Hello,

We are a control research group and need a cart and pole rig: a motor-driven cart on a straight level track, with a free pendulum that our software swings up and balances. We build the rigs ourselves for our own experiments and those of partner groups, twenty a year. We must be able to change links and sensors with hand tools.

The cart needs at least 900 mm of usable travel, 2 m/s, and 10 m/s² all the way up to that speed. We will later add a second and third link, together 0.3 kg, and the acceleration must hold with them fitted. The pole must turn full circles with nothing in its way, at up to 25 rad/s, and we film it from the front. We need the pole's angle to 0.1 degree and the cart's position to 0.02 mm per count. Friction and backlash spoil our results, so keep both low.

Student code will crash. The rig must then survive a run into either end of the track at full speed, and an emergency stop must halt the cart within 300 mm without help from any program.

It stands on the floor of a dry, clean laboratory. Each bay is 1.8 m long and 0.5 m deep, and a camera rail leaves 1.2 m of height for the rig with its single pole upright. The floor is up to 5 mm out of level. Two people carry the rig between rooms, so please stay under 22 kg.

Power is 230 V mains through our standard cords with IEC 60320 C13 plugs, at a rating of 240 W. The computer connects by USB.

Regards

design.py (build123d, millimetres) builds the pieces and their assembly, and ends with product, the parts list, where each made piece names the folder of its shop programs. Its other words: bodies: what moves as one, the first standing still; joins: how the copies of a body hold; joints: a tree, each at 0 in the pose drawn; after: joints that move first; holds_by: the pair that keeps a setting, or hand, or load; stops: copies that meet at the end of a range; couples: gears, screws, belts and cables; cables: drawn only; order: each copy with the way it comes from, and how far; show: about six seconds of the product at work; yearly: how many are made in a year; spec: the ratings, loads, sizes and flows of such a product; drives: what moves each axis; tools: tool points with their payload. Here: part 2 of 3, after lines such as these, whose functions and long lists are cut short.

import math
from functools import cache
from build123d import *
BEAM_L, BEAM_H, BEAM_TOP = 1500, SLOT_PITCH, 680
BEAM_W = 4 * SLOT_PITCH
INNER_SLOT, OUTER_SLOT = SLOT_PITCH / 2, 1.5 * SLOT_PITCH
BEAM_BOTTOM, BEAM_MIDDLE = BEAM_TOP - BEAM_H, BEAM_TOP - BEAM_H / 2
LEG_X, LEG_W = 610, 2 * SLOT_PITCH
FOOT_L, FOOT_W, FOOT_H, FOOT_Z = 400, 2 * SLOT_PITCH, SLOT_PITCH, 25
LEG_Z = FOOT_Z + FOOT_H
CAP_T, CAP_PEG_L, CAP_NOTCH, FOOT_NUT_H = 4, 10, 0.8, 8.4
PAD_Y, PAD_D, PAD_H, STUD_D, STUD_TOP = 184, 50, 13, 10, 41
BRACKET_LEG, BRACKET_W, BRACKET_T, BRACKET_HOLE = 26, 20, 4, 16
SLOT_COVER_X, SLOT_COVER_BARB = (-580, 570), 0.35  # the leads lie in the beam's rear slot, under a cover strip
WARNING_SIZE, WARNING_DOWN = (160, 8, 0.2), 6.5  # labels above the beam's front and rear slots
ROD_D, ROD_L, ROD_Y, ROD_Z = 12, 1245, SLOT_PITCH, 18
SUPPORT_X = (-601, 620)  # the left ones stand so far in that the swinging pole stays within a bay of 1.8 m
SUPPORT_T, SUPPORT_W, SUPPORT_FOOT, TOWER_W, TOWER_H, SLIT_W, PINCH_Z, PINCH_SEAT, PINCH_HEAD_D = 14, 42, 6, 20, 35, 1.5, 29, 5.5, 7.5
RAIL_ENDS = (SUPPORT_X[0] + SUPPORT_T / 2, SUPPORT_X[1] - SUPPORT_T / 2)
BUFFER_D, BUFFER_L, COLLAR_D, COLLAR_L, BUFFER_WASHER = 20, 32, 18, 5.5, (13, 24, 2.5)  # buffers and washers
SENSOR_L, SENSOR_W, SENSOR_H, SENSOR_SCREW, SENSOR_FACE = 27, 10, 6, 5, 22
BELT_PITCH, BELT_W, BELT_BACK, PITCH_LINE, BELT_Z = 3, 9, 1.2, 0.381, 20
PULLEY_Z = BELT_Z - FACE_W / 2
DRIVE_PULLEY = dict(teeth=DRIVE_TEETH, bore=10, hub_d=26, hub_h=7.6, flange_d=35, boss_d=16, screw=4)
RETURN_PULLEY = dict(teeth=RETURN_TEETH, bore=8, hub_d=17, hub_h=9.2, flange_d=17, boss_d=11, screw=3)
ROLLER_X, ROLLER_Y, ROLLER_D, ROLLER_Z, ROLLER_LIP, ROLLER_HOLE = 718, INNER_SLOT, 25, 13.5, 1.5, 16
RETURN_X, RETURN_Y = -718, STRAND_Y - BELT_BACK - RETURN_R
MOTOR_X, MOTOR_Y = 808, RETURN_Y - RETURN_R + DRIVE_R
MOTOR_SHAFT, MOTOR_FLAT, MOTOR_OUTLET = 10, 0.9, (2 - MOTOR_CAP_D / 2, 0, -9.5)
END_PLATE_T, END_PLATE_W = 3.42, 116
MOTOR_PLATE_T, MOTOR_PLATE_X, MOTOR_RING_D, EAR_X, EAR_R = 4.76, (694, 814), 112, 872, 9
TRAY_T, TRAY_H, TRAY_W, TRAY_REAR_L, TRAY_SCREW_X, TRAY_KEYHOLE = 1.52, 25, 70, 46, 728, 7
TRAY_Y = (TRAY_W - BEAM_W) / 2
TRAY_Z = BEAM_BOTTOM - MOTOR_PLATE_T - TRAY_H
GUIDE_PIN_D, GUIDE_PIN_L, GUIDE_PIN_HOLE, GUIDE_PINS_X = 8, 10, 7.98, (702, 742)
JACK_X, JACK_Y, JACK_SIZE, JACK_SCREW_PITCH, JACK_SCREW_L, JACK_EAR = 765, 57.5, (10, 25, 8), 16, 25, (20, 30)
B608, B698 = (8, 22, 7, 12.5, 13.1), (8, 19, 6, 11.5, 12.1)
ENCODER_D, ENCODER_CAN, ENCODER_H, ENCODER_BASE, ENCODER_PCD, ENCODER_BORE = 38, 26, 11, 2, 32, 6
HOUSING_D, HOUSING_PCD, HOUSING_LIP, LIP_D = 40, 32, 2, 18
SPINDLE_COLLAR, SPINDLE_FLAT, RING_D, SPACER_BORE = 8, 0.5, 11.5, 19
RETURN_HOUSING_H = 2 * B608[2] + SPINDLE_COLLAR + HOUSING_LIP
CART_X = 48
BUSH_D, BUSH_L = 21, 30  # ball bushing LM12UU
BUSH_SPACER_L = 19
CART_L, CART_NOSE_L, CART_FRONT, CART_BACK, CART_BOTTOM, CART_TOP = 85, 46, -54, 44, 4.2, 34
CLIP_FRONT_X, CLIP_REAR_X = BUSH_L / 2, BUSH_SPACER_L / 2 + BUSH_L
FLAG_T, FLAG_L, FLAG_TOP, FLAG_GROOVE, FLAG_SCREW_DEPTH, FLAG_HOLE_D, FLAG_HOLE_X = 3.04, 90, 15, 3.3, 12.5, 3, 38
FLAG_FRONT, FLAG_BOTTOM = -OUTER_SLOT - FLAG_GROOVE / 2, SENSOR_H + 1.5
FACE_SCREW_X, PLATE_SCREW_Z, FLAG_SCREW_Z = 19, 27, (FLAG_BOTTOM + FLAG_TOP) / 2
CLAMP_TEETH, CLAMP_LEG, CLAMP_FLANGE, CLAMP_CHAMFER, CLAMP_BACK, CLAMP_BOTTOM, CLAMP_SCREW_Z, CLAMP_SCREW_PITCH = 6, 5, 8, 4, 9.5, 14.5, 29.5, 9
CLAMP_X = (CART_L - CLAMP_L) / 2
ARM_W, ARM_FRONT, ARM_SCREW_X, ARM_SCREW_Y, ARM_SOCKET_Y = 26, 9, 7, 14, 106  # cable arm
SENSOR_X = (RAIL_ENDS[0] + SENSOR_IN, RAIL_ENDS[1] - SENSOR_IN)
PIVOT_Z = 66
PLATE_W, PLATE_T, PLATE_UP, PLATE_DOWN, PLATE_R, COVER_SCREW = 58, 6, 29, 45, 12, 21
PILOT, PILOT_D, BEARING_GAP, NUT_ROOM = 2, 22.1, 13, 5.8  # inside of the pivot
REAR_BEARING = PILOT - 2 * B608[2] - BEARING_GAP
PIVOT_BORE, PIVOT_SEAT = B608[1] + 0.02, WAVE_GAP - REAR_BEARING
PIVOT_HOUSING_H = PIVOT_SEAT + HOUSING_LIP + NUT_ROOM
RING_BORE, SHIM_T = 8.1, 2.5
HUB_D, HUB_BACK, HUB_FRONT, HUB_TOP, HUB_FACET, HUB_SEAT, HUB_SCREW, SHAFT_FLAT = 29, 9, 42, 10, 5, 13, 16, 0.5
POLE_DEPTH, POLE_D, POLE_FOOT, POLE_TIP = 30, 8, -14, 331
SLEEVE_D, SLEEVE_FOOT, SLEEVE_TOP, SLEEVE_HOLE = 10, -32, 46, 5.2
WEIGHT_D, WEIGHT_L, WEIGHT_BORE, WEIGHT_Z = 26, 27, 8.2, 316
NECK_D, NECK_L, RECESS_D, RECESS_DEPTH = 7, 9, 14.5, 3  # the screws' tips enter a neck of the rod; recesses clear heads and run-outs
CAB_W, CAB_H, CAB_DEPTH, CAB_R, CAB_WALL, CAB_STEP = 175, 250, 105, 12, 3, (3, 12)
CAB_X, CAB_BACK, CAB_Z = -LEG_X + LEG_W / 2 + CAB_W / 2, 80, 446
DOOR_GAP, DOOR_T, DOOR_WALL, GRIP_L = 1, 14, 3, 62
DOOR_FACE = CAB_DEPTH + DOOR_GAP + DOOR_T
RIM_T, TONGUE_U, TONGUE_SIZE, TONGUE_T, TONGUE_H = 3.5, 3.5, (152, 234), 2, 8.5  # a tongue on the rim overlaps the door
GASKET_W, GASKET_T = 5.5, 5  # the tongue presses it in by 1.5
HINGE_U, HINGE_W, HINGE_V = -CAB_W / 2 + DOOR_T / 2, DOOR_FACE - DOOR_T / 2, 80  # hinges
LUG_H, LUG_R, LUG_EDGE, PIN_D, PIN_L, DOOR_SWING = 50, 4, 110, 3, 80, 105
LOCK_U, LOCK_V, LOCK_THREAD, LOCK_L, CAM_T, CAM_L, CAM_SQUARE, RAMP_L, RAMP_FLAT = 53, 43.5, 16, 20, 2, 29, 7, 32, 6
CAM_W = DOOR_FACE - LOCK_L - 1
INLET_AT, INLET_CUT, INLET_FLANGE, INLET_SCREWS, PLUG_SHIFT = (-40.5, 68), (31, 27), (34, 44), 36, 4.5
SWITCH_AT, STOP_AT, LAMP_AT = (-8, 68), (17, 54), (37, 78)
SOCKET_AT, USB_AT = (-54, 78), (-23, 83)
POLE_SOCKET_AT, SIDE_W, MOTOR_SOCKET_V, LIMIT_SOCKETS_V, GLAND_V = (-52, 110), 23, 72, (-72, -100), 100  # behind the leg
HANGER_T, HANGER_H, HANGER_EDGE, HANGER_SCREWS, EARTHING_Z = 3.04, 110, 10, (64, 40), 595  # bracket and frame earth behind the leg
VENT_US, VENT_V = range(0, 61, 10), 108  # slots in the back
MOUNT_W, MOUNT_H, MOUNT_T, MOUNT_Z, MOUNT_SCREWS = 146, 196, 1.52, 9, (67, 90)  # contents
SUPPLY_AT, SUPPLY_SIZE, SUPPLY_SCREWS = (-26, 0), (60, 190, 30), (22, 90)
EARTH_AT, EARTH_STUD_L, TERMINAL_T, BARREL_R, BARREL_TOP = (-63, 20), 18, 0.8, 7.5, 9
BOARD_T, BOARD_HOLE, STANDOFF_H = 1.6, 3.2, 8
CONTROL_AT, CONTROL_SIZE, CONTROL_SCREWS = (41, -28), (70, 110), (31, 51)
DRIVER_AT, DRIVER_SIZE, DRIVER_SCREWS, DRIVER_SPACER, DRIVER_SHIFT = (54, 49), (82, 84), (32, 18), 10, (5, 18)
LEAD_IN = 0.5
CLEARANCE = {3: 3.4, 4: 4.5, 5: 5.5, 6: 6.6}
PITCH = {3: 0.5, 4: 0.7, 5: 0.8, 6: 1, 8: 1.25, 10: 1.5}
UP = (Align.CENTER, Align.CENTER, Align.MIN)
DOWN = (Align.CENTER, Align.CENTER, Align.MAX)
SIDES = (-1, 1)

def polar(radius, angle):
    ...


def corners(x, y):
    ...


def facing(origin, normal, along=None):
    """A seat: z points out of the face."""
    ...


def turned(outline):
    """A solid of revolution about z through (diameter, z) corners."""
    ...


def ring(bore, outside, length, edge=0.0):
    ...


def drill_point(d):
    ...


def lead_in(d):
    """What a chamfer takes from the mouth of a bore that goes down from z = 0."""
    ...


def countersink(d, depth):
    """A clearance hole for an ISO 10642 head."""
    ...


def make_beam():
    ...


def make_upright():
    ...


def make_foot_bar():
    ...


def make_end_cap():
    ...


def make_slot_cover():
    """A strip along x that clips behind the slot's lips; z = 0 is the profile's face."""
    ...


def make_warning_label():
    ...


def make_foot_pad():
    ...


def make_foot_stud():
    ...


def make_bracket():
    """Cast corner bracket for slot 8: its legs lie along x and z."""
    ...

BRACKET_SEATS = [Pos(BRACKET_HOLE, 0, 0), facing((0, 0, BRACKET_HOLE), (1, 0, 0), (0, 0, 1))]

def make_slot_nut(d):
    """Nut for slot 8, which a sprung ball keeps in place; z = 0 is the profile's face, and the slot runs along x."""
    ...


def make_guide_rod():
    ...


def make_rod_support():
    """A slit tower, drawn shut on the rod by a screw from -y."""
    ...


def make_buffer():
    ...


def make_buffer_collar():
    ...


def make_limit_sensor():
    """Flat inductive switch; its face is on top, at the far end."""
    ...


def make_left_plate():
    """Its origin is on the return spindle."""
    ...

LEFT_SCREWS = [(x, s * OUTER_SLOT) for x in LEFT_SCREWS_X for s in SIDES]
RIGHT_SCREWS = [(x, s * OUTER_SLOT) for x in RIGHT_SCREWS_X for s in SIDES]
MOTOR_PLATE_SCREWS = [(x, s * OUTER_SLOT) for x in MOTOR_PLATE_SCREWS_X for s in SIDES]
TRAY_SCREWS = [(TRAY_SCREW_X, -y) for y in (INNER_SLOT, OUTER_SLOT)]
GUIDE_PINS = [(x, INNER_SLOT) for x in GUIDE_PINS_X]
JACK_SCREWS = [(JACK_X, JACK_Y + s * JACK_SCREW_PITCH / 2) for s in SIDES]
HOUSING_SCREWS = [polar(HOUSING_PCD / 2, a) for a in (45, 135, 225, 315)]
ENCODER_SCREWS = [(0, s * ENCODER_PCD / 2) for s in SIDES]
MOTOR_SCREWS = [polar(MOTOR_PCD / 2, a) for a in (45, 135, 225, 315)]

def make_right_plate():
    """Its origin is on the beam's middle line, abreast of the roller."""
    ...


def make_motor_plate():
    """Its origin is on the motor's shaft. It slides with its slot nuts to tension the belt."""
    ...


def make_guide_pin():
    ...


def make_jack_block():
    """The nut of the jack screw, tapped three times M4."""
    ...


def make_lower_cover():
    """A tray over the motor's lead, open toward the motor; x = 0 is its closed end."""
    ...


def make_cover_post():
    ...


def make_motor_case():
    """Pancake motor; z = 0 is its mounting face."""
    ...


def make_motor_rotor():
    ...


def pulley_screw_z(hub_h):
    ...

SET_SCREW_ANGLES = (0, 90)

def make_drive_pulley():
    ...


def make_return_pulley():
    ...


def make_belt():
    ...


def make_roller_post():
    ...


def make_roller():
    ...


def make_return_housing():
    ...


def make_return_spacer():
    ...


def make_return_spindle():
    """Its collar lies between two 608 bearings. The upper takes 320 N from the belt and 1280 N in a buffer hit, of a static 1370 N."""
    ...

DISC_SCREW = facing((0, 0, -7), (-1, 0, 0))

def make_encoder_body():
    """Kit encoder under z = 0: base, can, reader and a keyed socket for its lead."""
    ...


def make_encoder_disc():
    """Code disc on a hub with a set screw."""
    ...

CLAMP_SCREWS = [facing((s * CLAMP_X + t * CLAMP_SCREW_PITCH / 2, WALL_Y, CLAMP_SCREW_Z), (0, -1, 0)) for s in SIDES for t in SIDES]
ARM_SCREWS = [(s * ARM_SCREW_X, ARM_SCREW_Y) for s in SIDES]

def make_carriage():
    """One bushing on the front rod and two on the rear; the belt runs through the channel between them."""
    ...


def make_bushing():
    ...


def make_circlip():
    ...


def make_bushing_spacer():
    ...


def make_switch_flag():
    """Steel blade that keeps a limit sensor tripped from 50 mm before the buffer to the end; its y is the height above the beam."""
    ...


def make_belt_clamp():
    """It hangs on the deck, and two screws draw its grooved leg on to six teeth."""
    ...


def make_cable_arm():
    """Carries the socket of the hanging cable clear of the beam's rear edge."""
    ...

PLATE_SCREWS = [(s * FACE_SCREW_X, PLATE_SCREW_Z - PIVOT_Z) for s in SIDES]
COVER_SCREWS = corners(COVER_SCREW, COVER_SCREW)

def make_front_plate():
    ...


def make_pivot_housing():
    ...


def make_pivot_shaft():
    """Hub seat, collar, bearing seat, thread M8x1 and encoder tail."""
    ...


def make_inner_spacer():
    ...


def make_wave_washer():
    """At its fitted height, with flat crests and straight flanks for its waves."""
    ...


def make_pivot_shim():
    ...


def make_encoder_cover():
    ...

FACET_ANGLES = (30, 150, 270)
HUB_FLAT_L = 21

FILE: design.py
def make_hub():
    with BuildPart() as hub:
        with Locations((0, 0, HUB_BACK)):
            Cylinder(HUB_D / 2, HUB_FRONT - HUB_BACK, align=UP)
            Cylinder(B608[0] / 2, HUB_SEAT, align=UP, mode=Mode.SUBTRACT)
        with Locations(facing((0, 0, HUB_BACK), (0, 0, -1))):
            add(lead_in(B608[0]), mode=Mode.SUBTRACT)
        with Locations((0, HUB_TOP, HUB_FRONT)):  # flat where the sleeve leaves
            Box(HUB_D, HUB_D, HUB_FLAT_L, align=(Align.CENTER, Align.MIN, Align.MAX), mode=Mode.SUBTRACT)
        for angle in FACET_ANGLES:
            with BuildSketch(Plane.XZ.rotated((0, 0, angle))):
                Polygon((HUB_D / 2 - HUB_FACET - 1, HUB_FRONT + 1), (HUB_D / 2 + 1, HUB_FRONT - HUB_FACET - 1), (HUB_D / 2 + 1, HUB_FRONT + 1), align=None)
            extrude(amount=HUB_D / 2, both=True, mode=Mode.SUBTRACT)
        with Locations(facing((0, 0, POLE_DEPTH), (0, 1, 0))):
            Hole(SLEEVE_D / 2)
        with Locations((0, 0, POLE_DEPTH)):
            Cylinder(2.5, HUB_FRONT, align=UP, mode=Mode.SUBTRACT)
        with Locations(facing((0, 0, HUB_SCREW), (1, 0, 0))):
            Cylinder(2, HUB_D, align=UP, mode=Mode.SUBTRACT)
    return hub.part


def sleeve_outline():
    d, floor = SLEEVE_D - 0.05, POLE_FOOT
    return [(0, SLEEVE_FOOT), (d - 1, SLEEVE_FOOT), (d, SLEEVE_FOOT + 0.5), (d, SLEEVE_TOP), (RING_BORE + 2 * LEAD_IN, SLEEVE_TOP),
            (RING_BORE, SLEEVE_TOP - LEAD_IN), (RING_BORE, floor), (0, floor - drill_point(RING_BORE))]


def make_sleeve():
    """The rod stands in its blind bore; the hub's front screw reaches the rod through the cross hole."""
    with BuildPart() as sleeve:
        add(turned(sleeve_outline()))
        with Locations(facing((0, 0, 0), (0, -1, 0))):
            Cylinder(SLEEVE_HOLE / 2, SLEEVE_D, align=UP, mode=Mode.SUBTRACT)
    return sleeve.part


def make_pendulum_rod():
    with BuildPart() as rod:
        Cylinder(POLE_D / 2, POLE_TIP - POLE_FOOT, align=UP)
        chamfer(rod.edges().filter_by(GeomType.CIRCLE), LEAD_IN)
        with Locations((0, 0, WEIGHT_Z - POLE_FOOT - NECK_L / 2)):
            add(ring(NECK_D, POLE_D + 1, NECK_L), mode=Mode.SUBTRACT)
    return rod.part


def make_tip_weight():
    """A screw from each end clamps it in the rod's neck."""
    with BuildPart() as weight:
        Cylinder(WEIGHT_D / 2, WEIGHT_L)
        chamfer(weight.edges().filter_by(GeomType.CIRCLE), 0.5)
        with Locations(*[facing((0, 0, s * WEIGHT_L / 2), (0, 0, s)) for s in SIDES]):
            CounterBoreHole(4, RECESS_D / 2, RECESS_DEPTH, WEIGHT_L / 2)
        with Locations(facing((0, 0, 0), (1, 0, 0))):
            Hole(WEIGHT_BORE / 2)
    return weight.part


# ---------------------------------------------------------------- cabinet

def on_roof(at):
    return facing((at[0], CAB_H / 2, at[1]), (0, 1, 0), (1, 0, 0))


def on_floor(at):
    return facing((at[0], -CAB_H / 2, at[1]), (0, -1, 0), (1, 0, 0))


def on_side(v):
    return facing((-CAB_W / 2, v, SIDE_W), (-1, 0, 0), (0, 1, 0))


def on_back(at):
    return facing((*at, 0), (0, 0, -1), (1, 0, 0))


PANEL_PARTS = [(on_roof(SWITCH_AT), 12), (on_roof(STOP_AT), 16), (on_roof(LAMP_AT), 12), (on_floor(SOCKET_AT), 16), (on_floor(USB_AT), 12),
               (on_side(GLAND_V), 12), (on_side(MOTOR_SOCKET_V), 16), *[(on_side(v), 16) for v in LIMIT_SOCKETS_V], (on_back(POLE_SOCKET_AT), 16)]
BACK_SEATS = [on_back(at) for at in corners(*HANGER_SCREWS)]
MOUNT_HOLES = [(TONGUE_U + u, v) for u, v in corners(*MOUNT_SCREWS)]
DRIVER_SEAT = facing((CAB_W / 2 - CAB_WALL - DRIVER_SPACER, *DRIVER_AT), (-1, 0, 0), (0, 0, 1))
DRIVER_HEADS = [DRIVER_SEAT * facing((u, v, -DRIVER_SPACER - CAB_WALL), (0, 0, -1)) for u, v in corners(*DRIVER_SCREWS)]


def lug_outline():
    """A hinge lug in plan, about its pin; the door stops on its straight edge."""
    reach = DOOR_T / 2 + DOOR_GAP
    edge = Vector(*polar(reach / math.sin(math.radians(LUG_EDGE)), LUG_EDGE))
    with BuildSketch() as lug:
        Circle(LUG_R)
        Polygon((0, 0), (LUG_R, 0), (LUG_R, reach + 6), (CAB_WALL - DOOR_T / 2, reach + 16), (CAB_WALL - DOOR_T / 2, reach), edge, align=None)
    return lug.sketch


def hinge_plane(v):
    """On the hinge's axis: x runs across the cabinet, y toward its back, z up."""
    return Plane((HINGE_U, v, HINGE_W), x_dir=(1, 0, 0), z_dir=(0, 1, 0))


def tongue_outline(out):
    """So far outside the tongue's outer face."""
    with BuildSketch() as outline:
        with Locations((TONGUE_U, 0)):
            RectangleRounded(*[size + 2 * out for size in TONGUE_SIZE], 7 + out)
    return outline.sketch


def cabinet_body(inset):
    """The box less so much wall, with a step along its lower rear edge."""
    rise, depth = CAB_STEP
    with BuildPart() as body:
        with BuildSketch(Plane.XY.offset(inset)):
            RectangleRounded(CAB_W - 2 * inset, CAB_H - 2 * inset, CAB_R - inset)
        extrude(amount=CAB_DEPTH - inset - (RIM_T if inset else 0))
        if not inset:
            fillet(body.edges().group_by(Axis.Z)[0], 3.5)
        with Locations((0, -CAB_H / 2, 0)):
            Box(CAB_W, rise + inset, depth + inset, align=(Align.CENTER, Align.MIN, Align.MIN), mode=Mode.SUBTRACT)
    return body.part


def make_cabinet():
    opening, under = TONGUE_U + TONGUE_SIZE[0] / 2 - TONGUE_T, CAB_DEPTH - RIM_T
    with BuildPart() as box:
        add(cabinet_body(0))
        add(cabinet_body(CAB_WALL), mode=Mode.SUBTRACT)
        with BuildSketch(Plane.XY.offset(CAB_DEPTH)):
            add(tongue_outline(0))
        extrude(amount=TONGUE_H)
        with BuildSketch(Plane.XY.offset(under)):
            add(tongue_outline(-TONGUE_T))
        extrude(amount=RIM_T + TONGUE_H, mode=Mode.SUBTRACT)
        for s in SIDES:
            with BuildSketch(hinge_plane(s * HINGE_V)):
                add(lug_outline())
                Circle(PIN_D / 2 + 0.15, mode=Mode.SUBTRACT)
            extrude(amount=LUG_H / 2, both=True)
            with BuildSketch(Plane.YZ.offset(opening)):  # a lock's cam climbs this ramp, and draws the door in by 2.5
                Polygon(*[(s * LOCK_V + v / 2, w) for v, w in ((-RAMP_L, under), (-RAMP_FLAT, CAM_W), (RAMP_FLAT, CAM_W), (RAMP_L, under))], align=None)
            extrude(amount=CAB_W / 2 - CAB_WALL - opening)
        with Locations(*[(u, v, MOUNT_Z) for u, v in MOUNT_HOLES]):
            Cylinder(6, MOUNT_Z - CAB_WALL, align=DOWN)
            Hole(2.5, 7.5)
        with Locations(*BACK_SEATS):
            Cylinder(6, MOUNT_Z - 0.5, align=DOWN)
            Hole(2.5, 7)
        with Locations(*DRIVER_HEADS):
            countersink(3, CAB_WALL)
        with Locations(*[on_roof(INLET_AT) * Pos(0, s * INLET_SCREWS / 2) for s in SIDES]):
            Hole(CLEARANCE[3] / 2, CAB_WALL)
        with Locations(on_roof(INLET_AT)):
            Box(INLET_CUT[0] + 0.5, INLET_CUT[1] + 0.5, CAB_WALL, align=DOWN, mode=Mode.SUBTRACT)
        for seat, d in PANEL_PARTS:
            with Locations(seat):
                Hole(d / 2 + 0.1, CAB_WALL)
        with BuildSketch():
            with Locations(*[(u, s * VENT_V) for u in VENT_US for s in SIDES]):
                SlotOverall(12, 3, rotation=90)
        extrude(amount=CAB_WALL, mode=Mode.SUBTRACT)
    return box.part


HANGER_STEP = CAB_BACK - LEG_W / 2
HANGER_U = (-CAB_W / 2 - LEG_W / 2 - INNER_SLOT - HANGER_EDGE, HANGER_SCREWS[0] + HANGER_EDGE)
LEG_SEATS = [facing((-CAB_W / 2 - LEG_W / 2 + u, v, HANGER_STEP), (0, 0, -1), (0, 1, 0)) for u, v in corners(INNER_SLOT, HANGER_SCREWS[1])]


def make_cabinet_bracket():
    """A Z that reaches from the leg's rear slots round the cabinet's corner to its back."""
    t, side, (left, right) = HANGER_T, -CAB_W / 2, HANGER_U
    with BuildPart() as bracket:
        with BuildSketch(Plane.XZ) as section:
            Polygon((left, HANGER_STEP), (left, HANGER_STEP - t), (side - t, HANGER_STEP - t), (side - t, -t), (right, -t), (right, 0), (side, 0),
                    (side, HANGER_STEP), align=None)
            for corner, radius in (((side - t, HANGER_STEP - t), t), ((side, 0), t), ((side - t, -t), 2 * t), ((side, HANGER_STEP), 2 * t)):
                fillet(section.vertices().sort_by_distance((*corner, 0))[0], radius)
        extrude(amount=HANGER_H / 2, both=True)
        with Locations(*LEG_SEATS):
            Hole(CLEARANCE[5] / 2)
        with Locations(*BACK_SEATS):
            Hole(CLEARANCE[4] / 2)
    return bracket.part


def door_body(inset):
    """The door less so much wall: its hinged edge is a half round about the pins."""
    low = DOOR_FACE - DOOR_T - inset
    with BuildPart() as body:
        with BuildSketch(Plane.XY.offset(low)):
            RectangleRounded(CAB_W - 2 * inset, CAB_H - 2 * inset, CAB_R - inset)
        extrude(amount=DOOR_T)
        if not inset:
            fillet(body.edges().group_by(Axis.Z)[-1], 3)
        with BuildSketch(hinge_plane(0)):
            Circle(DOOR_T / 2 - inset)
            Rectangle(CAB_W, 2 * DOOR_T, align=(Align.MIN, Align.CENTER))
        extrude(amount=CAB_H, both=True, mode=Mode.INTERSECT)
    return body.part


def make_door():
    with BuildPart() as door:
        add(door_body(0))
        add(door_body(DOOR_WALL), mode=Mode.SUBTRACT)
        for s in SIDES:
            with BuildSketch(hinge_plane(s * (CAB_H / 2 - PIN_L / 2 - CAB_WALL))):  # knuckles
                Circle(DOOR_T / 2 - 1)
            extrude(amount=PIN_L / 2, both=True)
            with BuildSketch(hinge_plane(s * HINGE_V)):  # room for the lug
                Circle(LUG_R + 0.5)
                Polygon((0, 0), polar(20, LUG_EDGE + DOOR_SWING), (-20, 20), (20, 20), (20, -LUG_R), (0, -LUG_R), align=None)
            extrude(amount=LUG_H / 2 + 0.3, both=True, mode=Mode.SUBTRACT)
            with Locations(facing((HINGE_U, s * CAB_H / 2, HINGE_W), (0, s, 0))):
                Hole(PIN_D / 2, PIN_L + 1)
        with Locations(*[(LOCK_U, s * LOCK_V, DOOR_FACE) for s in SIDES]):
            Hole(LOCK_THREAD / 2 + 0.1, DOOR_WALL)
        with Locations((CAB_W / 2, 0, DOOR_FACE - DOOR_T)):  # finger grip, with the cabinet's tongue behind it
            Box(2 * DOOR_WALL + 1, GRIP_L, 7, align=UP, mode=Mode.SUBTRACT)
    return door.part


def make_door_gasket():
    with BuildPart() as gasket:
        with BuildSketch():
            add(tongue_outline((GASKET_W - TONGUE_T) / 2))
            add(tongue_outline(-(GASKET_W + TONGUE_T) / 2), mode=Mode.SUBTRACT)
        extrude(amount=-GASKET_T)
    return gasket.part


def make_lock_body():
    return turned([(11, -LOCK_L), (LOCK_THREAD, -LOCK_L), (LOCK_THREAD, 0), (22, 0), (22, 2.5), (19, 4), (13.5, 4), (13.5, 0), (11, 0)])


def make_lock_barrel():
    with BuildPart() as barrel:
        add(turned([(0, -LOCK_L - 1), (12.5, -LOCK_L - 1), (12.5, -LOCK_L), (10.9, -LOCK_L), (10.9, 0), (12.5, 0), (12.5, 0.5), (9, 0.5), (9, 3.5),
                    (4.5, 3.5), (4.5, -3), (0, -3)]))
        with Locations((0, 0, -LOCK_L - 1)):
            Box(CAM_SQUARE, CAM_SQUARE, CAM_T - 0.2, align=DOWN)
        with Locations((0, 0, -LOCK_L - 1 - CAM_T)):
            Cylinder(2, 10, align=UP, mode=Mode.SUBTRACT)
    return barrel.part


def make_lock_cam():
    with BuildPart() as cam:
        with BuildSketch():
            with Locations(((CAM_L - 8) / 2, 0)):
                SlotOverall(CAM_L + 8, 16)
            Rectangle(CAM_SQUARE + 0.2, CAM_SQUARE + 0.2, mode=Mode.SUBTRACT)
        extrude(amount=CAM_T)
    return cam.part


SUPPLY_HOLES = [(SUPPLY_AT[0] + u, SUPPLY_AT[1] + v) for u, v in corners(*SUPPLY_SCREWS)]
CONTROL_HOLES = [(CONTROL_AT[0] + u, CONTROL_AT[1] + v) for u, v in corners(*CONTROL_SCREWS)]
CLINCH_HOLE, STUD_HOLE = 4.2, 4


def make_mounting_plate():
    with BuildPart() as plate:
        with BuildSketch():
            with Locations((TONGUE_U, 0)):
                RectangleRounded(MOUNT_W, MOUNT_H, 5)
            with Locations(*MOUNT_HOLES):
                Circle(CLEARANCE[4] / 2, mode=Mode.SUBTRACT)
        extrude(amount=MOUNT_T)
        with Locations(*SUPPLY_HOLES, *CONTROL_HOLES):
            Hole(CLINCH_HOLE / 2)
        with Locations(EARTH_AT):
            Hole(STUD_HOLE / 2)
    return plate.part


def make_supply():
    """Enclosed supply on a base with end lugs; its covered terminals are at the top end."""
    width, length, height = SUPPLY_SIZE
    with BuildPart() as supply:
        Box(width, length, 2, align=UP)
        with Locations((0, -7, 0)):
            Box(width, length - 34, height, align=UP)
        with Locations((0, length / 2 - 17, 0)):
            Box(width - 8, 14, 16, align=UP)
        with Locations(*corners(*SUPPLY_SCREWS)):
            Hole(CLEARANCE[3] / 2)
    return supply.part


def board(size, screws, shift=(0, 0)):
    with BuildPart() as pcb:
        with Locations(shift):
            Box(*size, BOARD_T, align=UP)
        with Locations(*corners(*screws)):
            Hole(BOARD_HOLE / 2)
    return pcb.part


def make_control_board():
    return board(CONTROL_SIZE, CONTROL_SCREWS)


def make_driver_board():
    return board(DRIVER_SIZE, DRIVER_SCREWS, DRIVER_SHIFT)


def make_inlet():
    """IEC 60320 C14 inlet with a fuse drawer beside it, for a cut-out of 31.5 x 27.5 and two screws 36 apart."""
    with BuildPart() as inlet:
        with BuildSketch():
            RectangleRounded(*INLET_FLANGE, 6)
        extrude(amount=3)
        Box(*INLET_CUT, 20, align=DOWN)
        with Locations((PLUG_SHIFT, 0, 3)):
            Box(16, 24, 16, align=DOWN, mode=Mode.SUBTRACT)
        with Locations((-10, 0, 3)):  # fuse drawer
            Box(8, 24, 0.6, align=UP)
        with Locations(*[(PLUG_SHIFT, y, -20) for y in (-7, 0, 7)]):
            Box(4.8, 0.8, 6, align=DOWN)
        with Locations(*[(0, s * INLET_SCREWS / 2, 3) for s in SIDES]):
            countersink(3, 3)
    return inlet.part


PLUG_TOP = 43


def make_mains_plug():
    with BuildPart() as plug:
        with Locations((0, 0, 3)):
            Box(16.04, 24.04, 16, align=DOWN)
        with BuildSketch(Plane.XY.offset(3)):
            RectangleRounded(20, 30, 6)
        extrude(amount=18)
        fillet(plug.edges().group_by(Axis.Z)[-1], 3)
        ribs = [(d - step, z + rise) for d, z in zip((15, 14, 13, 12, 11), range(21, 41, 4)) for step, rise in ((0, 0), (0, 2.5), (3, 2.5), (3, 4))]
        add(turned([(0, 21), *ribs, (8, PLUG_TOP), (0, PLUG_TOP)]))
    return plug.part


PANEL_DEEP, SOCKET_DEEP = 22, 17


def panel_part(thread, head, tabs=2):
    """A part for a round panel hole: its head above z = 0, a threaded bush and solder tabs below."""
    with BuildPart() as part:
        add(turned([(0, -PANEL_DEEP + 5), (thread - 1.5, -PANEL_DEEP + 5), (thread - 1.5, -11), (thread, -11), (thread, 0), *head]))
        with Locations(*[((k - (tabs - 1) / 2) * 5, 0, -PANEL_DEEP + 5) for k in range(tabs)]):
            Box(0.6, 2.8, 5, align=DOWN)
    return part.part


def make_mains_switch():
    return panel_part(12, [(22, 0), (22, 2), (15, 3), (15, 6), (4.5, 6), (4.5, 9), (7, 9), (7, 13), (0, 13)])


def make_power_lamp():
    return panel_part(12, [(15, 0), (15, 2), (10, 2.5), (8, 5), (0, 6)])


def make_usb_socket():
    return panel_part(12, [(16, 0), (16, 2), (12, 5), (9, 5), (9, -2), (0, -2)])


def make_encoder_socket():
    return panel_part(16, [(25, 0), (25, 11), (12, 11), (12, 2), (0, 2)])


def make_lead_socket():
    """M12 panel socket to IEC 61076-2, with a moulded lead at its back."""
    return turned([(0, -SOCKET_DEEP), (8, -SOCKET_DEEP), (14, -14), (14, -11), (16, -11), (16, 0), (20, 0), (20, 3), (15, 3), (15, 11), (12, 11), (12, 2), (0, 2)])


ENCODER_PLUG_TOP = 37


def make_encoder_plug():
    with BuildPart() as plug:
        add(turned([(0, 3), (12, 3), (12, 11), (15, 11), (15, 13), (18, 14), (18, 26), (14, 32), (8, 33), (7, ENCODER_PLUG_TOP), (0, ENCODER_PLUG_TOP)]))
        with Locations((0, 0, 15)), PolarLocations(9, 8):
            Box(2, 2, 11, align=UP)
    return plug.part


# ---------------------------------------------------------------- standard parts

def screw(d, length, head, key, key_depth):
    """head: its (diameter, z) corners from the shank to the top."""
    tip, top = min(0.12 * d, 0.6), head[-1][1]
    with BuildPart() as part:
        add(turned([(0, -length), (d - 2 * tip, -length), (d, tip - length), *head, (0, top)]))
        with BuildSketch(Plane.XY.offset(top)):
            RegularPolygon(key / 2, 6, major_radius=False)
        extrude(amount=-key_depth, mode=Mode.SUBTRACT)
    return part.part


@cache
def make_cap_screw(d, length):
    head, key = {3: (5.5, 2.5), 4: (7, 3), 5: (8.5, 4)}[d]
    return screw(d, length, [(d, 0), (head, 0), (head, 0.9 * d), (0.9 * head, d)], key, 0.55 * d)


@cache
def make_button_screw(d, length):
    head, key = {3: (5.7, 2), 4: (7.6, 2.5), 5: (9.5, 3), 8: (14, 5)}[d]
    high = 0.55 * d
    return screw(d, length, [(d, 0), (head, 0), (head, 0.15 * high), (0.9 * head, 0.42 * high), (0.72 * head, 0.76 * high), (1.2 * key, high)], key, 0.6 * high)


@cache
def make_sunk_screw(d, length):
    return screw(d, length, [(d, -0.62 * d), (2.24 * d, 0)], {3: 2, 4: 2.5}[d], 0.44 * d)


@cache
def make_set_screw(d, length):
    return screw(d, length, [(d, 0)], d / 2, 0.4 * length)


def hex_nut(d, flats, height):
    with BuildPart() as nut:
        with BuildSketch():
            RegularPolygon(flats / 2, 6, major_radius=False)
        extrude(amount=height)
        edge = 0.06 * flats
        add(turned([(d, 0), (flats, 0), (1.16 * flats, edge), (1.16 * flats, height - edge), (flats, height), (d, height)]), mode=Mode.INTERSECT)
    return nut.part


def make_dome_nut():
    with BuildPart() as nut:
        add(hex_nut(6, 10, 4.8))
        with Locations((0, 0, 4.8)):
            Cylinder(4.75, 2.45, align=UP)
        with Locations((0, 0, 7.25)):
            Sphere(4.75, arc_size1=0, align=UP)
        Cylinder(3, 7.2, align=UP, mode=Mode.SUBTRACT)
    return nut.part


def make_inner_ring(size):
    return ring(size[0], size[3], size[2])


def make_outer_ring(size):
    return ring(size[4], size[1], size[2])


GLAND_TOP = 22


def make_gland():
    with BuildPart() as gland:
        add(turned([(6.5, -8), (12, -8), (12, 5.5), (16.7, 5.5), (16.7, 16), (15.9, 17), (12, GLAND_TOP), (6.5, GLAND_TOP)]))
        add(hex_nut(12, 15, 3.5))
    return gland.part


def make_insert(d, length):
    return turned([(d, 0), (d + 1, 0), (d + 1, -length), (d, -length)])


def make_clinch_nut():
    return turned([(3, -0.9), (CLINCH_HOLE, -0.9), (CLINCH_HOLE, 0), (6.3, 0), (6.3, 1.5), (3, 1.5)])


def make_earth_stud():
    """Self-clinching stud; the flush head and the ribs that it sinks into the plate are left out."""
    with BuildPart() as stud:
        Cylinder(STUD_HOLE / 2, EARTH_STUD_L, align=UP)
    return stud.part


def make_ring_terminal(d):
    """Its crimp barrel stands up beside the nut."""
    with BuildPart() as terminal:
        with BuildSketch():
            Circle(d)
            with Locations((BARREL_R / 2, 0)):
                SlotCenterToCenter(BARREL_R, 3.6)
            Circle(d / 2 + 0.15, mode=Mode.SUBTRACT)
        extrude(amount=TERMINAL_T)
        with Locations((BARREL_R, 0)):
            Cylinder(1.7, BARREL_TOP, align=UP)
    return terminal.part


def make_pin():
    d = PIN_D + 0.03
    return turned([(0, 0), (d, 0), (d, PIN_L - 0.5), (d - 1, PIN_L), (0, PIN_L)])


# ---------------------------------------------------------------- places

def lift(seats, height):
    return [seat * Pos(0, 0, height) for seat in seats]


FLIP = Rot(180, 0, 0)

ALONG_X = Rot(0, 90, 0)
TOP = Pos(0, 0, BEAM_TOP)
CART = TOP * Pos(CART_X, 0, 0)
FLAG = CART * Pos(0, FLAG_FRONT + FLAG_T, 0) * Rot(90, 0, 0)
PIVOT = CART * Pos(0, CART_FRONT, PIVOT_Z) * Rot(90, 0, 0)
POLE = CART * Pos(0, CART_FRONT - POLE_DEPTH, PIVOT_Z)
WEIGHT = POLE * Pos(0, 0, WEIGHT_Z) * ALONG_X
RETURN = TOP * Pos(RETURN_X, RETURN_Y, 0)
ROLLER = TOP * Pos(ROLLER_X, ROLLER_Y, 0)
MOTOR = Pos(MOTOR_X, MOTOR_Y, BEAM_BOTTOM)
DRIVE_WHEEL = TOP * Pos(MOTOR_X, MOTOR_Y, PULLEY_Z)
RETURN_TURN = Rot(0, 0, 225)
RETURN_WHEEL = RETURN * Pos(0, 0, PULLEY_Z) * RETURN_TURN
CAB = Pos(CAB_X, CAB_BACK, CAB_Z) * Rot(90, 0, 0)
MOUNT = CAB * Pos(0, 0, MOUNT_Z)
CONTROL = MOUNT * Pos(*CONTROL_AT, STANDOFF_H)
DRIVER = CAB * DRIVER_SEAT
SUPPLY = MOUNT * Pos(*SUPPLY_AT, MOUNT_T)
INLET = CAB * on_roof(INLET_AT)
PLUG = INLET * Pos(PLUG_SHIFT, 0)
SWITCH, STOP, LAMP, SOCKET, USB, GLAND, MOTOR_SOCKET, *LIMIT_SOCKETS, POLE_SOCKET = (CAB * seat for seat, d in PANEL_PARTS)
ARM_SOCKET = CART * Pos(0, ARM_SOCKET_Y, CART_TOP) * FLIP
SIGNAL_SOCKETS = [*LIMIT_SOCKETS, POLE_SOCKET, ARM_SOCKET]
EARTHING = facing((-LEG_X - INNER_SLOT, LEG_W / 2, EARTHING_Z), (0, 1, 0), (0, 0, -1))
JACK = Pos(JACK_X, JACK_Y, BEAM_BOTTOM)
BUFFER_SEATS = [TOP * facing((x, t * ROD_Y, ROD_Z), (-s, 0, 0)) for t in SIDES for x, s in zip(RAIL_ENDS, SIDES)]
LOCKS = [CAB * Pos(LOCK_U, s * LOCK_V, DOOR_FACE) for s in SIDES]
ENCODERS = [RETURN * Pos(0, 0, -RETURN_HOUSING_H), PIVOT * Pos(0, 0, -PIVOT_HOUSING_H)]
SENSORS = [TOP * Location((x, -OUTER_SLOT), turn) for x, turn in zip(SENSOR_X, (0, 180))]
SUPPORTS = [TOP * Location((x, s * ROD_Y), 90 + 90 * s) for x in SUPPORT_X for s in SIDES]
PADS = [Pos(s * LEG_X, t * PAD_Y, 0) for s in SIDES for t in SIDES]
LOWER_BRACKETS = [facing((s * LEG_X + u * INNER_SLOT, t * LEG_W / 2, LEG_Z), (0, 0, 1), (0, t, 0)) for s in SIDES for t in SIDES for u in SIDES]
UPPER_BRACKETS = [facing((s * LEG_X + t * LEG_W / 2, u * INNER_SLOT, BEAM_BOTTOM), (0, 0, -1), (t, 0, 0)) for s in SIDES for t in SIDES for u in SIDES]

# Seats on the profiles, each with a slot nut under it
BRACKET_SLOTS = [bracket * seat for bracket in LOWER_BRACKETS + UPPER_BRACKETS for seat in BRACKET_SEATS]
SUPPORT_SLOTS = [support * Pos(0, s * INNER_SLOT) for support in SUPPORTS for s in SIDES]
RIGHT_SLOTS = [TOP * Pos(x, y) for x, y in RIGHT_SCREWS]
MOTOR_SLOTS = [Pos(x, y, BEAM_BOTTOM) * FLIP for x, y in MOTOR_PLATE_SCREWS]
CABINET_SLOTS = [CAB * seat for seat in LEG_SEATS]
LEFT_SLOTS = [TOP * Pos(x, y) for x, y in LEFT_SCREWS]
SENSOR_SLOTS = [sensor * Pos(SENSOR_SCREW, 0) for sensor in SENSORS]
SLOT_NUTS = {"Slot nut M5": BRACKET_SLOTS + SUPPORT_SLOTS + RIGHT_SLOTS + MOTOR_SLOTS + CABINET_SLOTS, "Slot nut M4": LEFT_SLOTS,
             "Slot nut M3": SENSOR_SLOTS, "Slot nut M6": [ROLLER], "Earthing nut": [EARTHING]}

HOUSING_SEATS = [PIVOT * Pos(x, y, PLATE_T) for x, y in HOUSING_SCREWS + PLATE_SCREWS + COVER_SCREWS]
PANEL_NUTS = [seat * Pos(0, 0, -CAB_WALL) * FLIP for seat in (SWITCH, LAMP, USB)]
SOCKET_NUTS = lift([SOCKET, MOTOR_SOCKET, *LIMIT_SOCKETS, POLE_SOCKET], -CAB_WALL) + lift([ARM_SOCKET], -END_PLATE_T) + lift([STOP], -CAB_WALL)
INLET_SEATS = [INLET * Pos(0, s * INLET_SCREWS / 2) for s in SIDES]
DRIVER_HOLES = [DRIVER * Pos(u, v) for u, v in corners(*DRIVER_SCREWS)]

# On the earth stud: toothed washer, the inlet's terminal and a nut; then the terminals of supply, motor and frame, toothed washer and nut
EARTH_NUT_H = 3.2
EARTH_LOWER = MOUNT * Pos(*EARTH_AT, MOUNT_T)
EARTH_UPPER = EARTH_LOWER * Pos(0, 0, 2 * TERMINAL_T + EARTH_NUT_H)
EARTH_TERMINALS = [EARTH_LOWER * Pos(0, 0, TERMINAL_T) * Rot(0, 0, 90)]
EARTH_TERMINALS += [EARTH_UPPER * Pos(0, 0, k * TERMINAL_T) * Rot(0, 0, turn) for k, turn in enumerate((290, 135, 225))]


def set_screws(wheel, size, flat, length):
    """Two at right angles: the first bears on the shaft's flat."""
    return [wheel * facing((*polar(size["bore"] / 2 - less + length, a), pulley_screw_z(size["hub_h"])), (*polar(1, a), 0))
            for a, less in zip(SET_SCREW_ANGLES, (flat, 0))]


if __name__ == "__main__":
    bracket, bushing, circlip, clamp, support = make_bracket(), make_bushing(), make_circlip(), make_belt_clamp(), make_rod_support()
    foot_bar, end_cap, pad, stud, upright = make_foot_bar(), make_end_cap(), make_foot_pad(), make_foot_stud(), make_upright()
    encoder, disc, sensor, socket, plug = make_encoder_body(), make_encoder_disc(), make_limit_sensor(), make_lead_socket(), make_encoder_plug()
    slot_nut = {d: make_slot_nut(d) for d in (3, 4, 5, 6)}
    washer = {4: ring(4.3, 9, 0.8), 6: ring(6.4, 12, 1.6)}
    panel_nut = {12: hex_nut(12, 15, 4), 16: hex_nut(16, 19, 4)}
    insert = {3: make_insert(3, 4), 4: make_insert(4, 6)}
    assembly = Compound(children=[
        Pos(0, 0, BEAM_MIDDLE) * make_beam(),  # Beam-1
        Pos(-LEG_X, 0, LEG_Z) * upright,  # Left upright-1
        Pos(LEG_X, 0, LEG_Z) * upright,  # Right upright-1
        *[Location((s * LEG_X, 0, FOOT_Z + FOOT_H / 2), 90) * foot_bar for s in SIDES],  # Foot bar
        *[facing((s * LEG_X, t * FOOT_L / 2, FOOT_Z + FOOT_H / 2), (0, t, 0), (1, 0, 0)) * end_cap for s in SIDES for t in SIDES],  # End cap
        *[place * pad for place in PADS],  # Foot pad
        *[place * stud for place in PADS],  # Foot stud
        *[place * hex_nut(STUD_D, 16, FOOT_NUT_H) for place in lift(PADS, FOOT_Z - FOOT_NUT_H)],  # Foot nut
        *[place * bracket for place in LOWER_BRACKETS + UPPER_BRACKETS],  # Corner bracket
        *[place * make_cap_screw(5, 12) for place in lift(BRACKET_SLOTS, BRACKET_T)],  # Bracket screw
        *[place * slot_nut[5] for place in SLOT_NUTS["Slot nut M5"]],  # Slot nut M5
        *[place * slot_nut[4] for place in SLOT_NUTS["Slot nut M4"]],  # Slot nut M4
        *[place * slot_nut[3] for place in SLOT_NUTS["Slot nut M3"]],  # Slot nut M3
        *[place * slot_nut[6] for place in SLOT_NUTS["Slot nut M6"]],  # Slot nut M6
        facing((SLOT_COVER_X[0], BEAM_W / 2, BEAM_MIDDLE), (0, 1, 0), (1, 0, 0)) * make_slot_cover(),  # Slot cover-1
        *[facing((0, s * BEAM_W / 2, BEAM_TOP - WARNING_DOWN), (0, s, 0), (-s, 0, 0)) * make_warning_label() for s in SIDES],  # Warning label

        *[TOP * Pos(sum(SUPPORT_X) / 2, s * ROD_Y, ROD_Z) * make_guide_rod() for s in SIDES],  # Guide rod
        *[place * support for place in SUPPORTS],  # Rod support
        *[place * make_cap_screw(5, 14) for place in lift(SUPPORT_SLOTS, SUPPORT_FOOT)],  # Support screw
        *[place * facing((0, -PINCH_SEAT, PINCH_Z), (0, -1, 0)) * make_cap_screw(4, 14) for place in SUPPORTS],  # Pinch screw
        *[place * make_buffer_collar() for place in BUFFER_SEATS],  # Buffer collar
        *[place * make_buffer() for place in lift(BUFFER_SEATS[:2], COLLAR_L)],  # Buffer
        *[place * ring(*BUFFER_WASHER) for place in lift(BUFFER_SEATS[:2], COLLAR_L + BUFFER_L) + lift(BUFFER_SEATS[2:], COLLAR_L)],  # Buffer washer
        *[place * sensor for place in SENSORS],  # Limit sensor
        *[place * make_button_screw(3, 10) for place in lift(SENSOR_SLOTS, SENSOR_H - 2)],  # Sensor screw

        RETURN * make_left_plate(),  # Left plate-1
        *[place * make_sunk_screw(4, 10) for place in lift(LEFT_SLOTS, END_PLATE_T)],  # Left plate screw
        RETURN * make_return_housing(),  # Return housing-1
        *[RETURN * Pos(x, y, END_PLATE_T) * make_sunk_screw(3, 10) for x, y in HOUSING_SCREWS],  # Return housing screw
        *[place * make_outer_ring(B608) for place in lift([RETURN], -B608[2]) + lift([RETURN], HOUSING_LIP - RETURN_HOUSING_H)],  # Return bearing outer
        *[place * make_inner_ring(B608) for place in lift([RETURN], -B608[2]) + lift([RETURN], HOUSING_LIP - RETURN_HOUSING_H)],  # Return bearing inner
        RETURN * Pos(0, 0, -B608[2] - SPINDLE_COLLAR) * make_return_spacer(),  # Return spacer-1
        RETURN * RETURN_TURN * make_return_spindle(),  # Return spindle-1
        RETURN_WHEEL * make_return_pulley(),  # Return pulley-1
        *[place * make_set_screw(3, 4) for place in set_screws(RETURN_WHEEL, RETURN_PULLEY, SPINDLE_FLAT, 4)],  # Return set screw
        *[place * encoder for place in ENCODERS],  # Encoder body
        *[place * disc for place in ENCODERS],  # Encoder disc
        *[place * DISC_SCREW * Pos(0, 0, ENCODER_BORE / 2 + 3) * make_set_screw(3, 3) for place in ENCODERS],  # Disc set screw
        *[place * Pos(x, y, -ENCODER_BASE) * FLIP * make_cap_screw(3, 8) for place in ENCODERS for x, y in ENCODER_SCREWS],  # Encoder screw

        TOP * Pos(ROLLER_X, 0, 0) * make_right_plate(),  # Right plate-1
        *[place * make_button_screw(5, 10) for place in lift(RIGHT_SLOTS, END_PLATE_T)],  # Right plate screw
        ROLLER * Pos(0, 0, END_PLATE_T) * make_roller_post(),  # Roller post-1
        ROLLER * Pos(0, 0, ROLLER_Z) * make_roller(),  # Roller-1
        *[ROLLER * Pos(0, 0, ROLLER_Z + k * B698[2]) * make_outer_ring(B698) for k in (0, 1)],  # Roller bearing outer
        *[ROLLER * Pos(0, 0, ROLLER_Z + k * B698[2]) * make_inner_ring(B698) for k in (0, 1)],  # Roller bearing inner
        ROLLER * Pos(0, 0, ROLLER_Z + 2 * B698[2]) * washer[6],  # Roller washer-1
        ROLLER * Pos(0, 0, ROLLER_Z + 2 * B698[2] + 1.6) * make_dome_nut(),  # Dome nut-1

        MOTOR * Pos(0, 0, -MOTOR_PLATE_T) * make_motor_plate(),  # Motor plate-1
        *[place * make_cap_screw(5, 12) for place in lift(MOTOR_SLOTS, MOTOR_PLATE_T)],  # Motor plate screw
        *[Pos(x, y, BEAM_BOTTOM - MOTOR_PLATE_T) * make_guide_pin() for x, y in GUIDE_PINS],  # Guide pin
        JACK * make_jack_block(),  # Jack block-1
        *[Pos(x, y, BEAM_BOTTOM - MOTOR_PLATE_T) * FLIP * make_cap_screw(4, 12) for x, y in JACK_SCREWS],  # Jack block screw
        JACK * facing((BEAM_L / 2 + JACK_SCREW_L - JACK_X, 0, JACK_SIZE[2] / 2), (1, 0, 0)) * make_cap_screw(4, JACK_SCREW_L),  # Jack screw-1
        MOTOR * make_motor_case(),  # Motor case-1
        MOTOR * make_motor_rotor(),  # Motor rotor-1
        *[MOTOR * Pos(x, y, -MOTOR_PLATE_T) * FLIP * make_cap_screw(4, 12) for x, y in MOTOR_SCREWS],  # Motor screw
        DRIVE_WHEEL * make_drive_pulley(),  # Drive pulley-1
        *[place * make_set_screw(4, 8) for place in set_screws(DRIVE_WHEEL, DRIVE_PULLEY, MOTOR_FLAT, 8)],  # Drive set screw
        TOP * Pos(0, 0, BELT_Z) * make_belt(),  # Belt-1
        Pos(MOTOR_PLATE_X[0], TRAY_Y, TRAY_Z) * make_lower_cover(),  # Lower cover-1
        *[Pos(x, y, TRAY_Z + TRAY_T) * make_cover_post() for x, y in TRAY_SCREWS],  # Cover post
        *[Pos(x, y, TRAY_Z) * FLIP * make_cap_screw(4, 30) for x, y in TRAY_SCREWS],  # Lower cover screw

        CART * make_carriage(),  # Carriage-1
        *[CART * Pos(x, y, ROD_Z) * ALONG_X * bushing for x, y in ((0, -ROD_Y), *[(s * (BUSH_SPACER_L + BUSH_L) / 2, ROD_Y) for s in SIDES])],  # Ball bushing
        CART * Pos(-BUSH_SPACER_L / 2, ROD_Y, ROD_Z) * ALONG_X * make_bushing_spacer(),  # Bushing spacer-1
        *[CART * facing((s * x, y, ROD_Z), (s, 0, 0), (0, 0, 1)) * circlip for x, y in ((CLIP_FRONT_X, -ROD_Y), (CLIP_REAR_X, ROD_Y)) for s in SIDES],  # Circlip
        FLAG * make_switch_flag(),  # Switch flag-1
        *[CART * facing((s * FACE_SCREW_X, CART_FRONT, FLAG_SCREW_Z), (0, -1, 0)) * make_button_screw(3, 12) for s in SIDES],  # Flag screw
        *[CART * Pos(s * CLAMP_X, 0, 0) * clamp for s in SIDES],  # Belt clamp
        *[CART * place * make_cap_screw(4, 12) for place in lift(CLAMP_SCREWS, CLAMP_LEG)],  # Clamp screw
        CART * Pos(0, 0, CART_TOP) * make_cable_arm(),  # Cable arm-1
        *[CART * Pos(x, y, CART_TOP + END_PLATE_T) * make_cap_screw(4, 12) for x, y in ARM_SCREWS],  # Arm screw

        PIVOT * make_front_plate(),  # Front plate-1
        *[place * make_sunk_screw(3, 12) for place in HOUSING_SEATS],  # Front plate screw
        PIVOT * make_pivot_housing(),  # Pivot housing-1
        *[PIVOT * Pos(0, 0, z) * make_outer_ring(B608) for z in (PILOT - B608[2], REAR_BEARING)],  # Pivot bearing outer
        *[PIVOT * Pos(0, 0, z) * make_inner_ring(B608) for z in (PILOT - B608[2], REAR_BEARING)],  # Pivot bearing inner
        PIVOT * Pos(0, 0, -PIVOT_SEAT) * make_wave_washer(),  # Wave washer-1
        PIVOT * Pos(0, 0, REAR_BEARING + B608[2]) * make_inner_spacer(),  # Inner spacer-1
        PIVOT * make_pivot_shaft(),  # Pivot shaft-1
        PIVOT * Pos(0, 0, REAR_BEARING - SHIM_T) * make_pivot_shim(),  # Pivot shim-1
        PIVOT * Pos(0, 0, REAR_BEARING - SHIM_T) * FLIP * hex_nut(8, 13, 4),  # Pivot nut-1
        PIVOT * make_encoder_cover(),  # Encoder cover-1
        *[PIVOT * Pos(x, y) * insert[3] for x, y in COVER_SCREWS],  # Insert M3

        PIVOT * make_hub(),  # Hub-1
        PIVOT * facing((B608[0] / 2 - SHAFT_FLAT + 10, 0, HUB_SCREW), (1, 0, 0)) * make_set_screw(4, 10),  # Hub set screw-1
        PIVOT * Pos(0, 0, POLE_DEPTH + POLE_D / 2 + 8) * make_set_screw(5, 8),  # Rod set screw-1
        POLE * make_sleeve(),  # Sleeve-1
        POLE * Pos(0, 0, POLE_FOOT) * make_pendulum_rod(),  # Pendulum rod-1
        WEIGHT * make_tip_weight(),  # Tip weight-1
        *[WEIGHT * facing((0, 0, s * (NECK_D / 2 + 10)), (0, 0, s)) * make_button_screw(8, 10) for s in SIDES],  # Weight screw

        CAB * make_cabinet(),  # Cabinet-1
        CAB * make_cabinet_bracket(),  # Cabinet bracket-1
        *[CAB * place * make_button_screw(4, 8) for place in lift(BACK_SEATS, HANGER_T)],  # Back screw
        *[place * make_cap_screw(5, 10) for place in lift(CABINET_SLOTS, HANGER_T)],  # Cabinet screw
        EARTHING * slot_nut[5],  # Earthing nut-1
        EARTHING * make_ring_terminal(5),  # Frame terminal-1
        EARTHING * Pos(0, 0, TERMINAL_T) * make_cap_screw(5, 8),  # Earthing screw-1
        CAB * make_door(),  # Door-1
        CAB * Pos(0, 0, DOOR_FACE - DOOR_WALL) * make_door_gasket(),  # Door gasket-1
        *[CAB * facing((HINGE_U, s * (CAB_H / 2 - 1), HINGE_W), (0, -s, 0)) * make_pin() for s in SIDES],  # Hinge pin
        *[place * make_lock_body() for place in LOCKS],  # Lock body
        *[place * make_lock_barrel() for place in LOCKS],  # Lock barrel
        *[place * FLIP * panel_nut[16] for place in lift(LOCKS, -DOOR_WALL) + SOCKET_NUTS],  # Panel nut M16
        *[place * make_lock_cam() for place in lift(LOCKS, -LOCK_L - 1 - CAM_T)],  # Lock cam
        *[place * washer[4] for place in lift(LOCKS, -LOCK_L - 1.8 - CAM_T)],  # Cam washer
        *[place * FLIP * make_button_screw(4, 8) for place in lift(LOCKS, -LOCK_L - 1.8 - CAM_T)],  # Cam screw
        *[place * insert[4] for place in [MOUNT * Pos(u, v) for u, v in MOUNT_HOLES] + [CAB * seat for seat in BACK_SEATS]],  # Insert M4
        MOUNT * make_mounting_plate(),  # Mounting plate-1
        *[MOUNT * Pos(u, v, MOUNT_T) * make_button_screw(4, 8) for u, v in MOUNT_HOLES],  # Mounting screw
        *[MOUNT * Pos(u, v) * FLIP * make_clinch_nut() for u, v in SUPPLY_HOLES],  # Clinch nut
        *[MOUNT * Pos(u, v) * ring(3, CLINCH_HOLE, STANDOFF_H) for u, v in CONTROL_HOLES],  # Standoff
        MOUNT * Pos(*EARTH_AT) * make_earth_stud(),  # Earth stud-1
        *[place * ring(4.3, 8, TERMINAL_T) for place in (EARTH_LOWER, *lift([EARTH_UPPER], 3 * TERMINAL_T))],  # Earth washer
        *[place * make_ring_terminal(4) for place in EARTH_TERMINALS],  # Earth terminal
        *[place * hex_nut(4, 7, EARTH_NUT_H) for place in lift([EARTH_LOWER], 2 * TERMINAL_T) + lift([EARTH_UPPER], 4 * TERMINAL_T)],  # Earth nut
        SUPPLY * make_supply(),  # Power supply-1
        *[MOUNT * Pos(u, v, MOUNT_T + 2) * make_button_screw(3, 6) for u, v in SUPPLY_HOLES],  # Supply screw
        CONTROL * make_control_board(),  # Control board-1
        DRIVER * make_driver_board(),  # Driver board-1
        *[place * FLIP * hex_nut(3, 5.5, DRIVER_SPACER) for place in DRIVER_HOLES],  # Driver spacer
        *[place * make_button_screw(3, 6) for place in lift([CONTROL * Pos(u, v) for u, v in corners(*CONTROL_SCREWS)] + DRIVER_HOLES, BOARD_T)],  # Board screw
        *[CAB * seat * make_sunk_screw(3, 8) for seat in DRIVER_HEADS],  # Driver screw
        INLET * make_inlet(),  # Mains inlet-1
        *[place * make_sunk_screw(3, 10) for place in lift(INLET_SEATS, 3)],  # Inlet screw
        *[place * FLIP * hex_nut(3, 5.5, 2.4) for place in lift(INLET_SEATS, -CAB_WALL)],  # Inlet nut
        PLUG * make_mains_plug(),  # Mains plug-1
        SWITCH * make_mains_switch(),  # Mains switch-1
        STOP * socket,  # Stop socket-1
        STOP * plug,  # Stop plug-1
        LAMP * make_power_lamp(),  # Power lamp-1
        USB * make_usb_socket(),  # USB socket-1
        *[place * panel_nut[12] for place in PANEL_NUTS],  # Panel nut M12
        SOCKET * make_encoder_socket(),  # Encoder socket-1
        SOCKET * plug,  # Encoder plug-1
        MOTOR_SOCKET * socket,  # Motor socket-1
        MOTOR_SOCKET * plug,  # Motor plug-1
        *[place * socket for place in SIGNAL_SOCKETS],  # Signal socket
        *[place * plug for place in SIGNAL_SOCKETS],  # Signal plug
        GLAND * make_gland(),  # Gland-1
        GLAND * Pos(0, 0, -CAB_WALL) * FLIP * panel_nut[12],  # Gland nut-1
    ])


# ---------------------------------------------------------------- product

def made(material, finish, **more):
    return {"material": material, "finish": finish, **more}


def bought(name, finish=None, grams=None, material=None, threads=(), **more):
    given = {"finish": finish, "grams": grams, "material": material, "threads": list(threads), **more}
    return {"bought": name, **{key: value for key, value in given.items() if value}}


def thread(male, d, start, end, pitch=None):
    start, end = ([0, 0, p] if isinstance(p, (int, float)) else list(p) for p in (start, end))
    return {"male": male, "d": d, "pitch": pitch or PITCH[d], "from": start, "to": end}


def copies(name, first, last=None):
    """copies("Pin", 3) are Pin-1 to Pin-3; copies("Pin", 2, 3) are Pin-2 and Pin-3."""
    return [f"{name}-{k}" for k in (range(first, last + 1) if last else range(1, first + 1))]


def point(place, x=0.0, y=0.0, z=0.0):
    return [round(v, 3) for v in (place * Pos(x, y, z)).position]


def way(place, x=0, y=0, z=1):
    return [round(b - a, 3) for a, b in zip(point(place), point(place, x, y, z))]


X, Y, Z = [1, 0, 0], [0, 1, 0], [0, 0, 1]
LEFT, FRONT, BELOW = [-1, 0, 0], [0, -1, 0], [0, 0, -1]
PROFILE, ALLOY, SHEET, STAINLESS = "aluminium 6063-T6", "aluminium 6061-T6", "aluminium 5052-H32", "stainless steel 303"
SILVER, WARM, GREY, BLACK = "anodised aluminium", "#c4bcb0 anodised aluminium", "#c9c7c0 plastic", "black plastic"

MADE = {
    "Beam": made(PROFILE, SILVER), "Left upright": made(PROFILE, SILVER), "Right upright": made(PROFILE, SILVER), "Foot bar": made(PROFILE, SILVER),
    "Guide rod": made("hardened shaft steel", "chrome"), "Rod support": made(ALLOY, SILVER),
    "Left plate": made(SHEET, WARM), "Right plate": made(SHEET, WARM), "Motor plate": made(ALLOY, WARM), "Jack block": made(ALLOY, "aluminium"),
    "Lower cover": made(SHEET, SILVER), "Cover post": made(ALLOY, "aluminium"),
    "Return housing": made(ALLOY, "aluminium"), "Return spindle": made(STAINLESS, "stainless steel"), "Return spacer": made(ALLOY, "aluminium"),
    "Roller post": made(STAINLESS, "stainless steel"), "Roller": made(ALLOY, "#1e1e20 anodised aluminium"),
    "Carriage": made(ALLOY, SILVER), "Bushing spacer": made(ALLOY, "aluminium"), "Switch flag": made("mild steel S235", "blackened steel"),
    "Belt clamp": made(ALLOY, SILVER),
    "Cable arm": made(SHEET, SILVER), "Front plate": made(ALLOY, WARM), "Pivot housing": made(ALLOY, "aluminium"),
    "Pivot shaft": made(STAINLESS, "stainless steel"),
    "Inner spacer": made(STAINLESS, "stainless steel"), "Pivot shim": made(STAINLESS, "stainless steel"),
    "Encoder cover": made("ABS", GREY),
    "Hub": made(ALLOY, "aluminium"), "Sleeve": made(STAINLESS, "stainless steel"), "Pendulum rod": made("stainless steel 304", "stainless steel"),
    "Tip weight": made(ALLOY, "#6c6a70 anodised aluminium"),
    "Cabinet bracket": made(SHEET, "aluminium"), "Mounting plate": made(SHEET, "aluminium"),
    "Control board": made("FR4", "green"), "Driver board": made("FR4", "green"),
}

# Set screws, the pivot nut and every screw on cart, pendulum and motor go in with medium thread locker.
# The four in the encoder cover's inserts go in dry: the locker cracks ABS
STANDARD = {
    "Foot nut": "ISO4032 M10", "Bracket screw": "ISO4762 M5x12", "Support screw": "ISO4762 M5x14", "Pinch screw": "ISO4762 M4x14",
    "Buffer washer": "ISO7089 M12", "Sensor screw": "ISO7380 M3x10",
    "Left plate screw": "ISO10642 M4x10", "Return housing screw": "ISO10642 M3x10", "Return bearing outer": "BEARING 608",
    "Return bearing inner": "BEARING 608",
    "Return set screw": "ISO4026 M3x4", "Encoder screw": "ISO4762 M3x8", "Right plate screw": "ISO7380 M5x10", "Roller bearing outer": "BEARING 698",
    "Roller bearing inner": "BEARING 698",
    "Roller washer": "ISO7089 M6", "Dome nut": "DIN1587 M6", "Motor plate screw": "ISO4762 M5x12", "Motor screw": "ISO4762 M4x12",
    "Guide pin": f"ISO2338 {GUIDE_PIN_D}x{GUIDE_PIN_L}", "Jack block screw": "ISO4762 M4x12", "Jack screw": f"ISO4762 M4x{JACK_SCREW_L}",
    "Drive set screw": "ISO4026 M4x8", "Lower cover screw": "ISO4762 M4x30", "Flag screw": "ISO7380 M3x12",
    "Clamp screw": "ISO4762 M4x12", "Arm screw": "ISO4762 M4x12", "Gland": "GLAND M12",
    "Front plate screw": "ISO10642 M3x12", "Pivot bearing outer": "BEARING 608", "Pivot bearing inner": "BEARING 608", "Pivot nut": "ISO4035 M8x1",
    "Insert M3": "INSERT M3x4",
    "Hub set screw": "ISO4026 M4x10", "Rod set screw": "ISO4026 M5x8", "Weight screw": "ISO7380 M8x10", "Earthing screw": "ISO4762 M5x8",
    "Cabinet screw": "ISO4762 M5x10", "Back screw": "ISO7380 M4x8",
    "Cam washer": "ISO7089 M4", "Cam screw": "ISO7380 M4x8", "Insert M4": "INSERT M4x6", "Mounting screw": "ISO7380 M4x8", "Clinch nut": "CLINCH M3",
    "Standoff": "STANDOFF M3x8", "Earth stud": f"STUD M4x{EARTH_STUD_L}", "Earth nut": "ISO4032 M4", "Supply screw": "ISO7380 M3x6",
    "Board screw": "ISO7380 M3x6",
    "Driver screw": "ISO10642 M3x8", "Inlet screw": "ISO10642 M3x10", "Inlet nut": "ISO4032 M3", "Disc set screw": "ISO4026 M3x3",
}
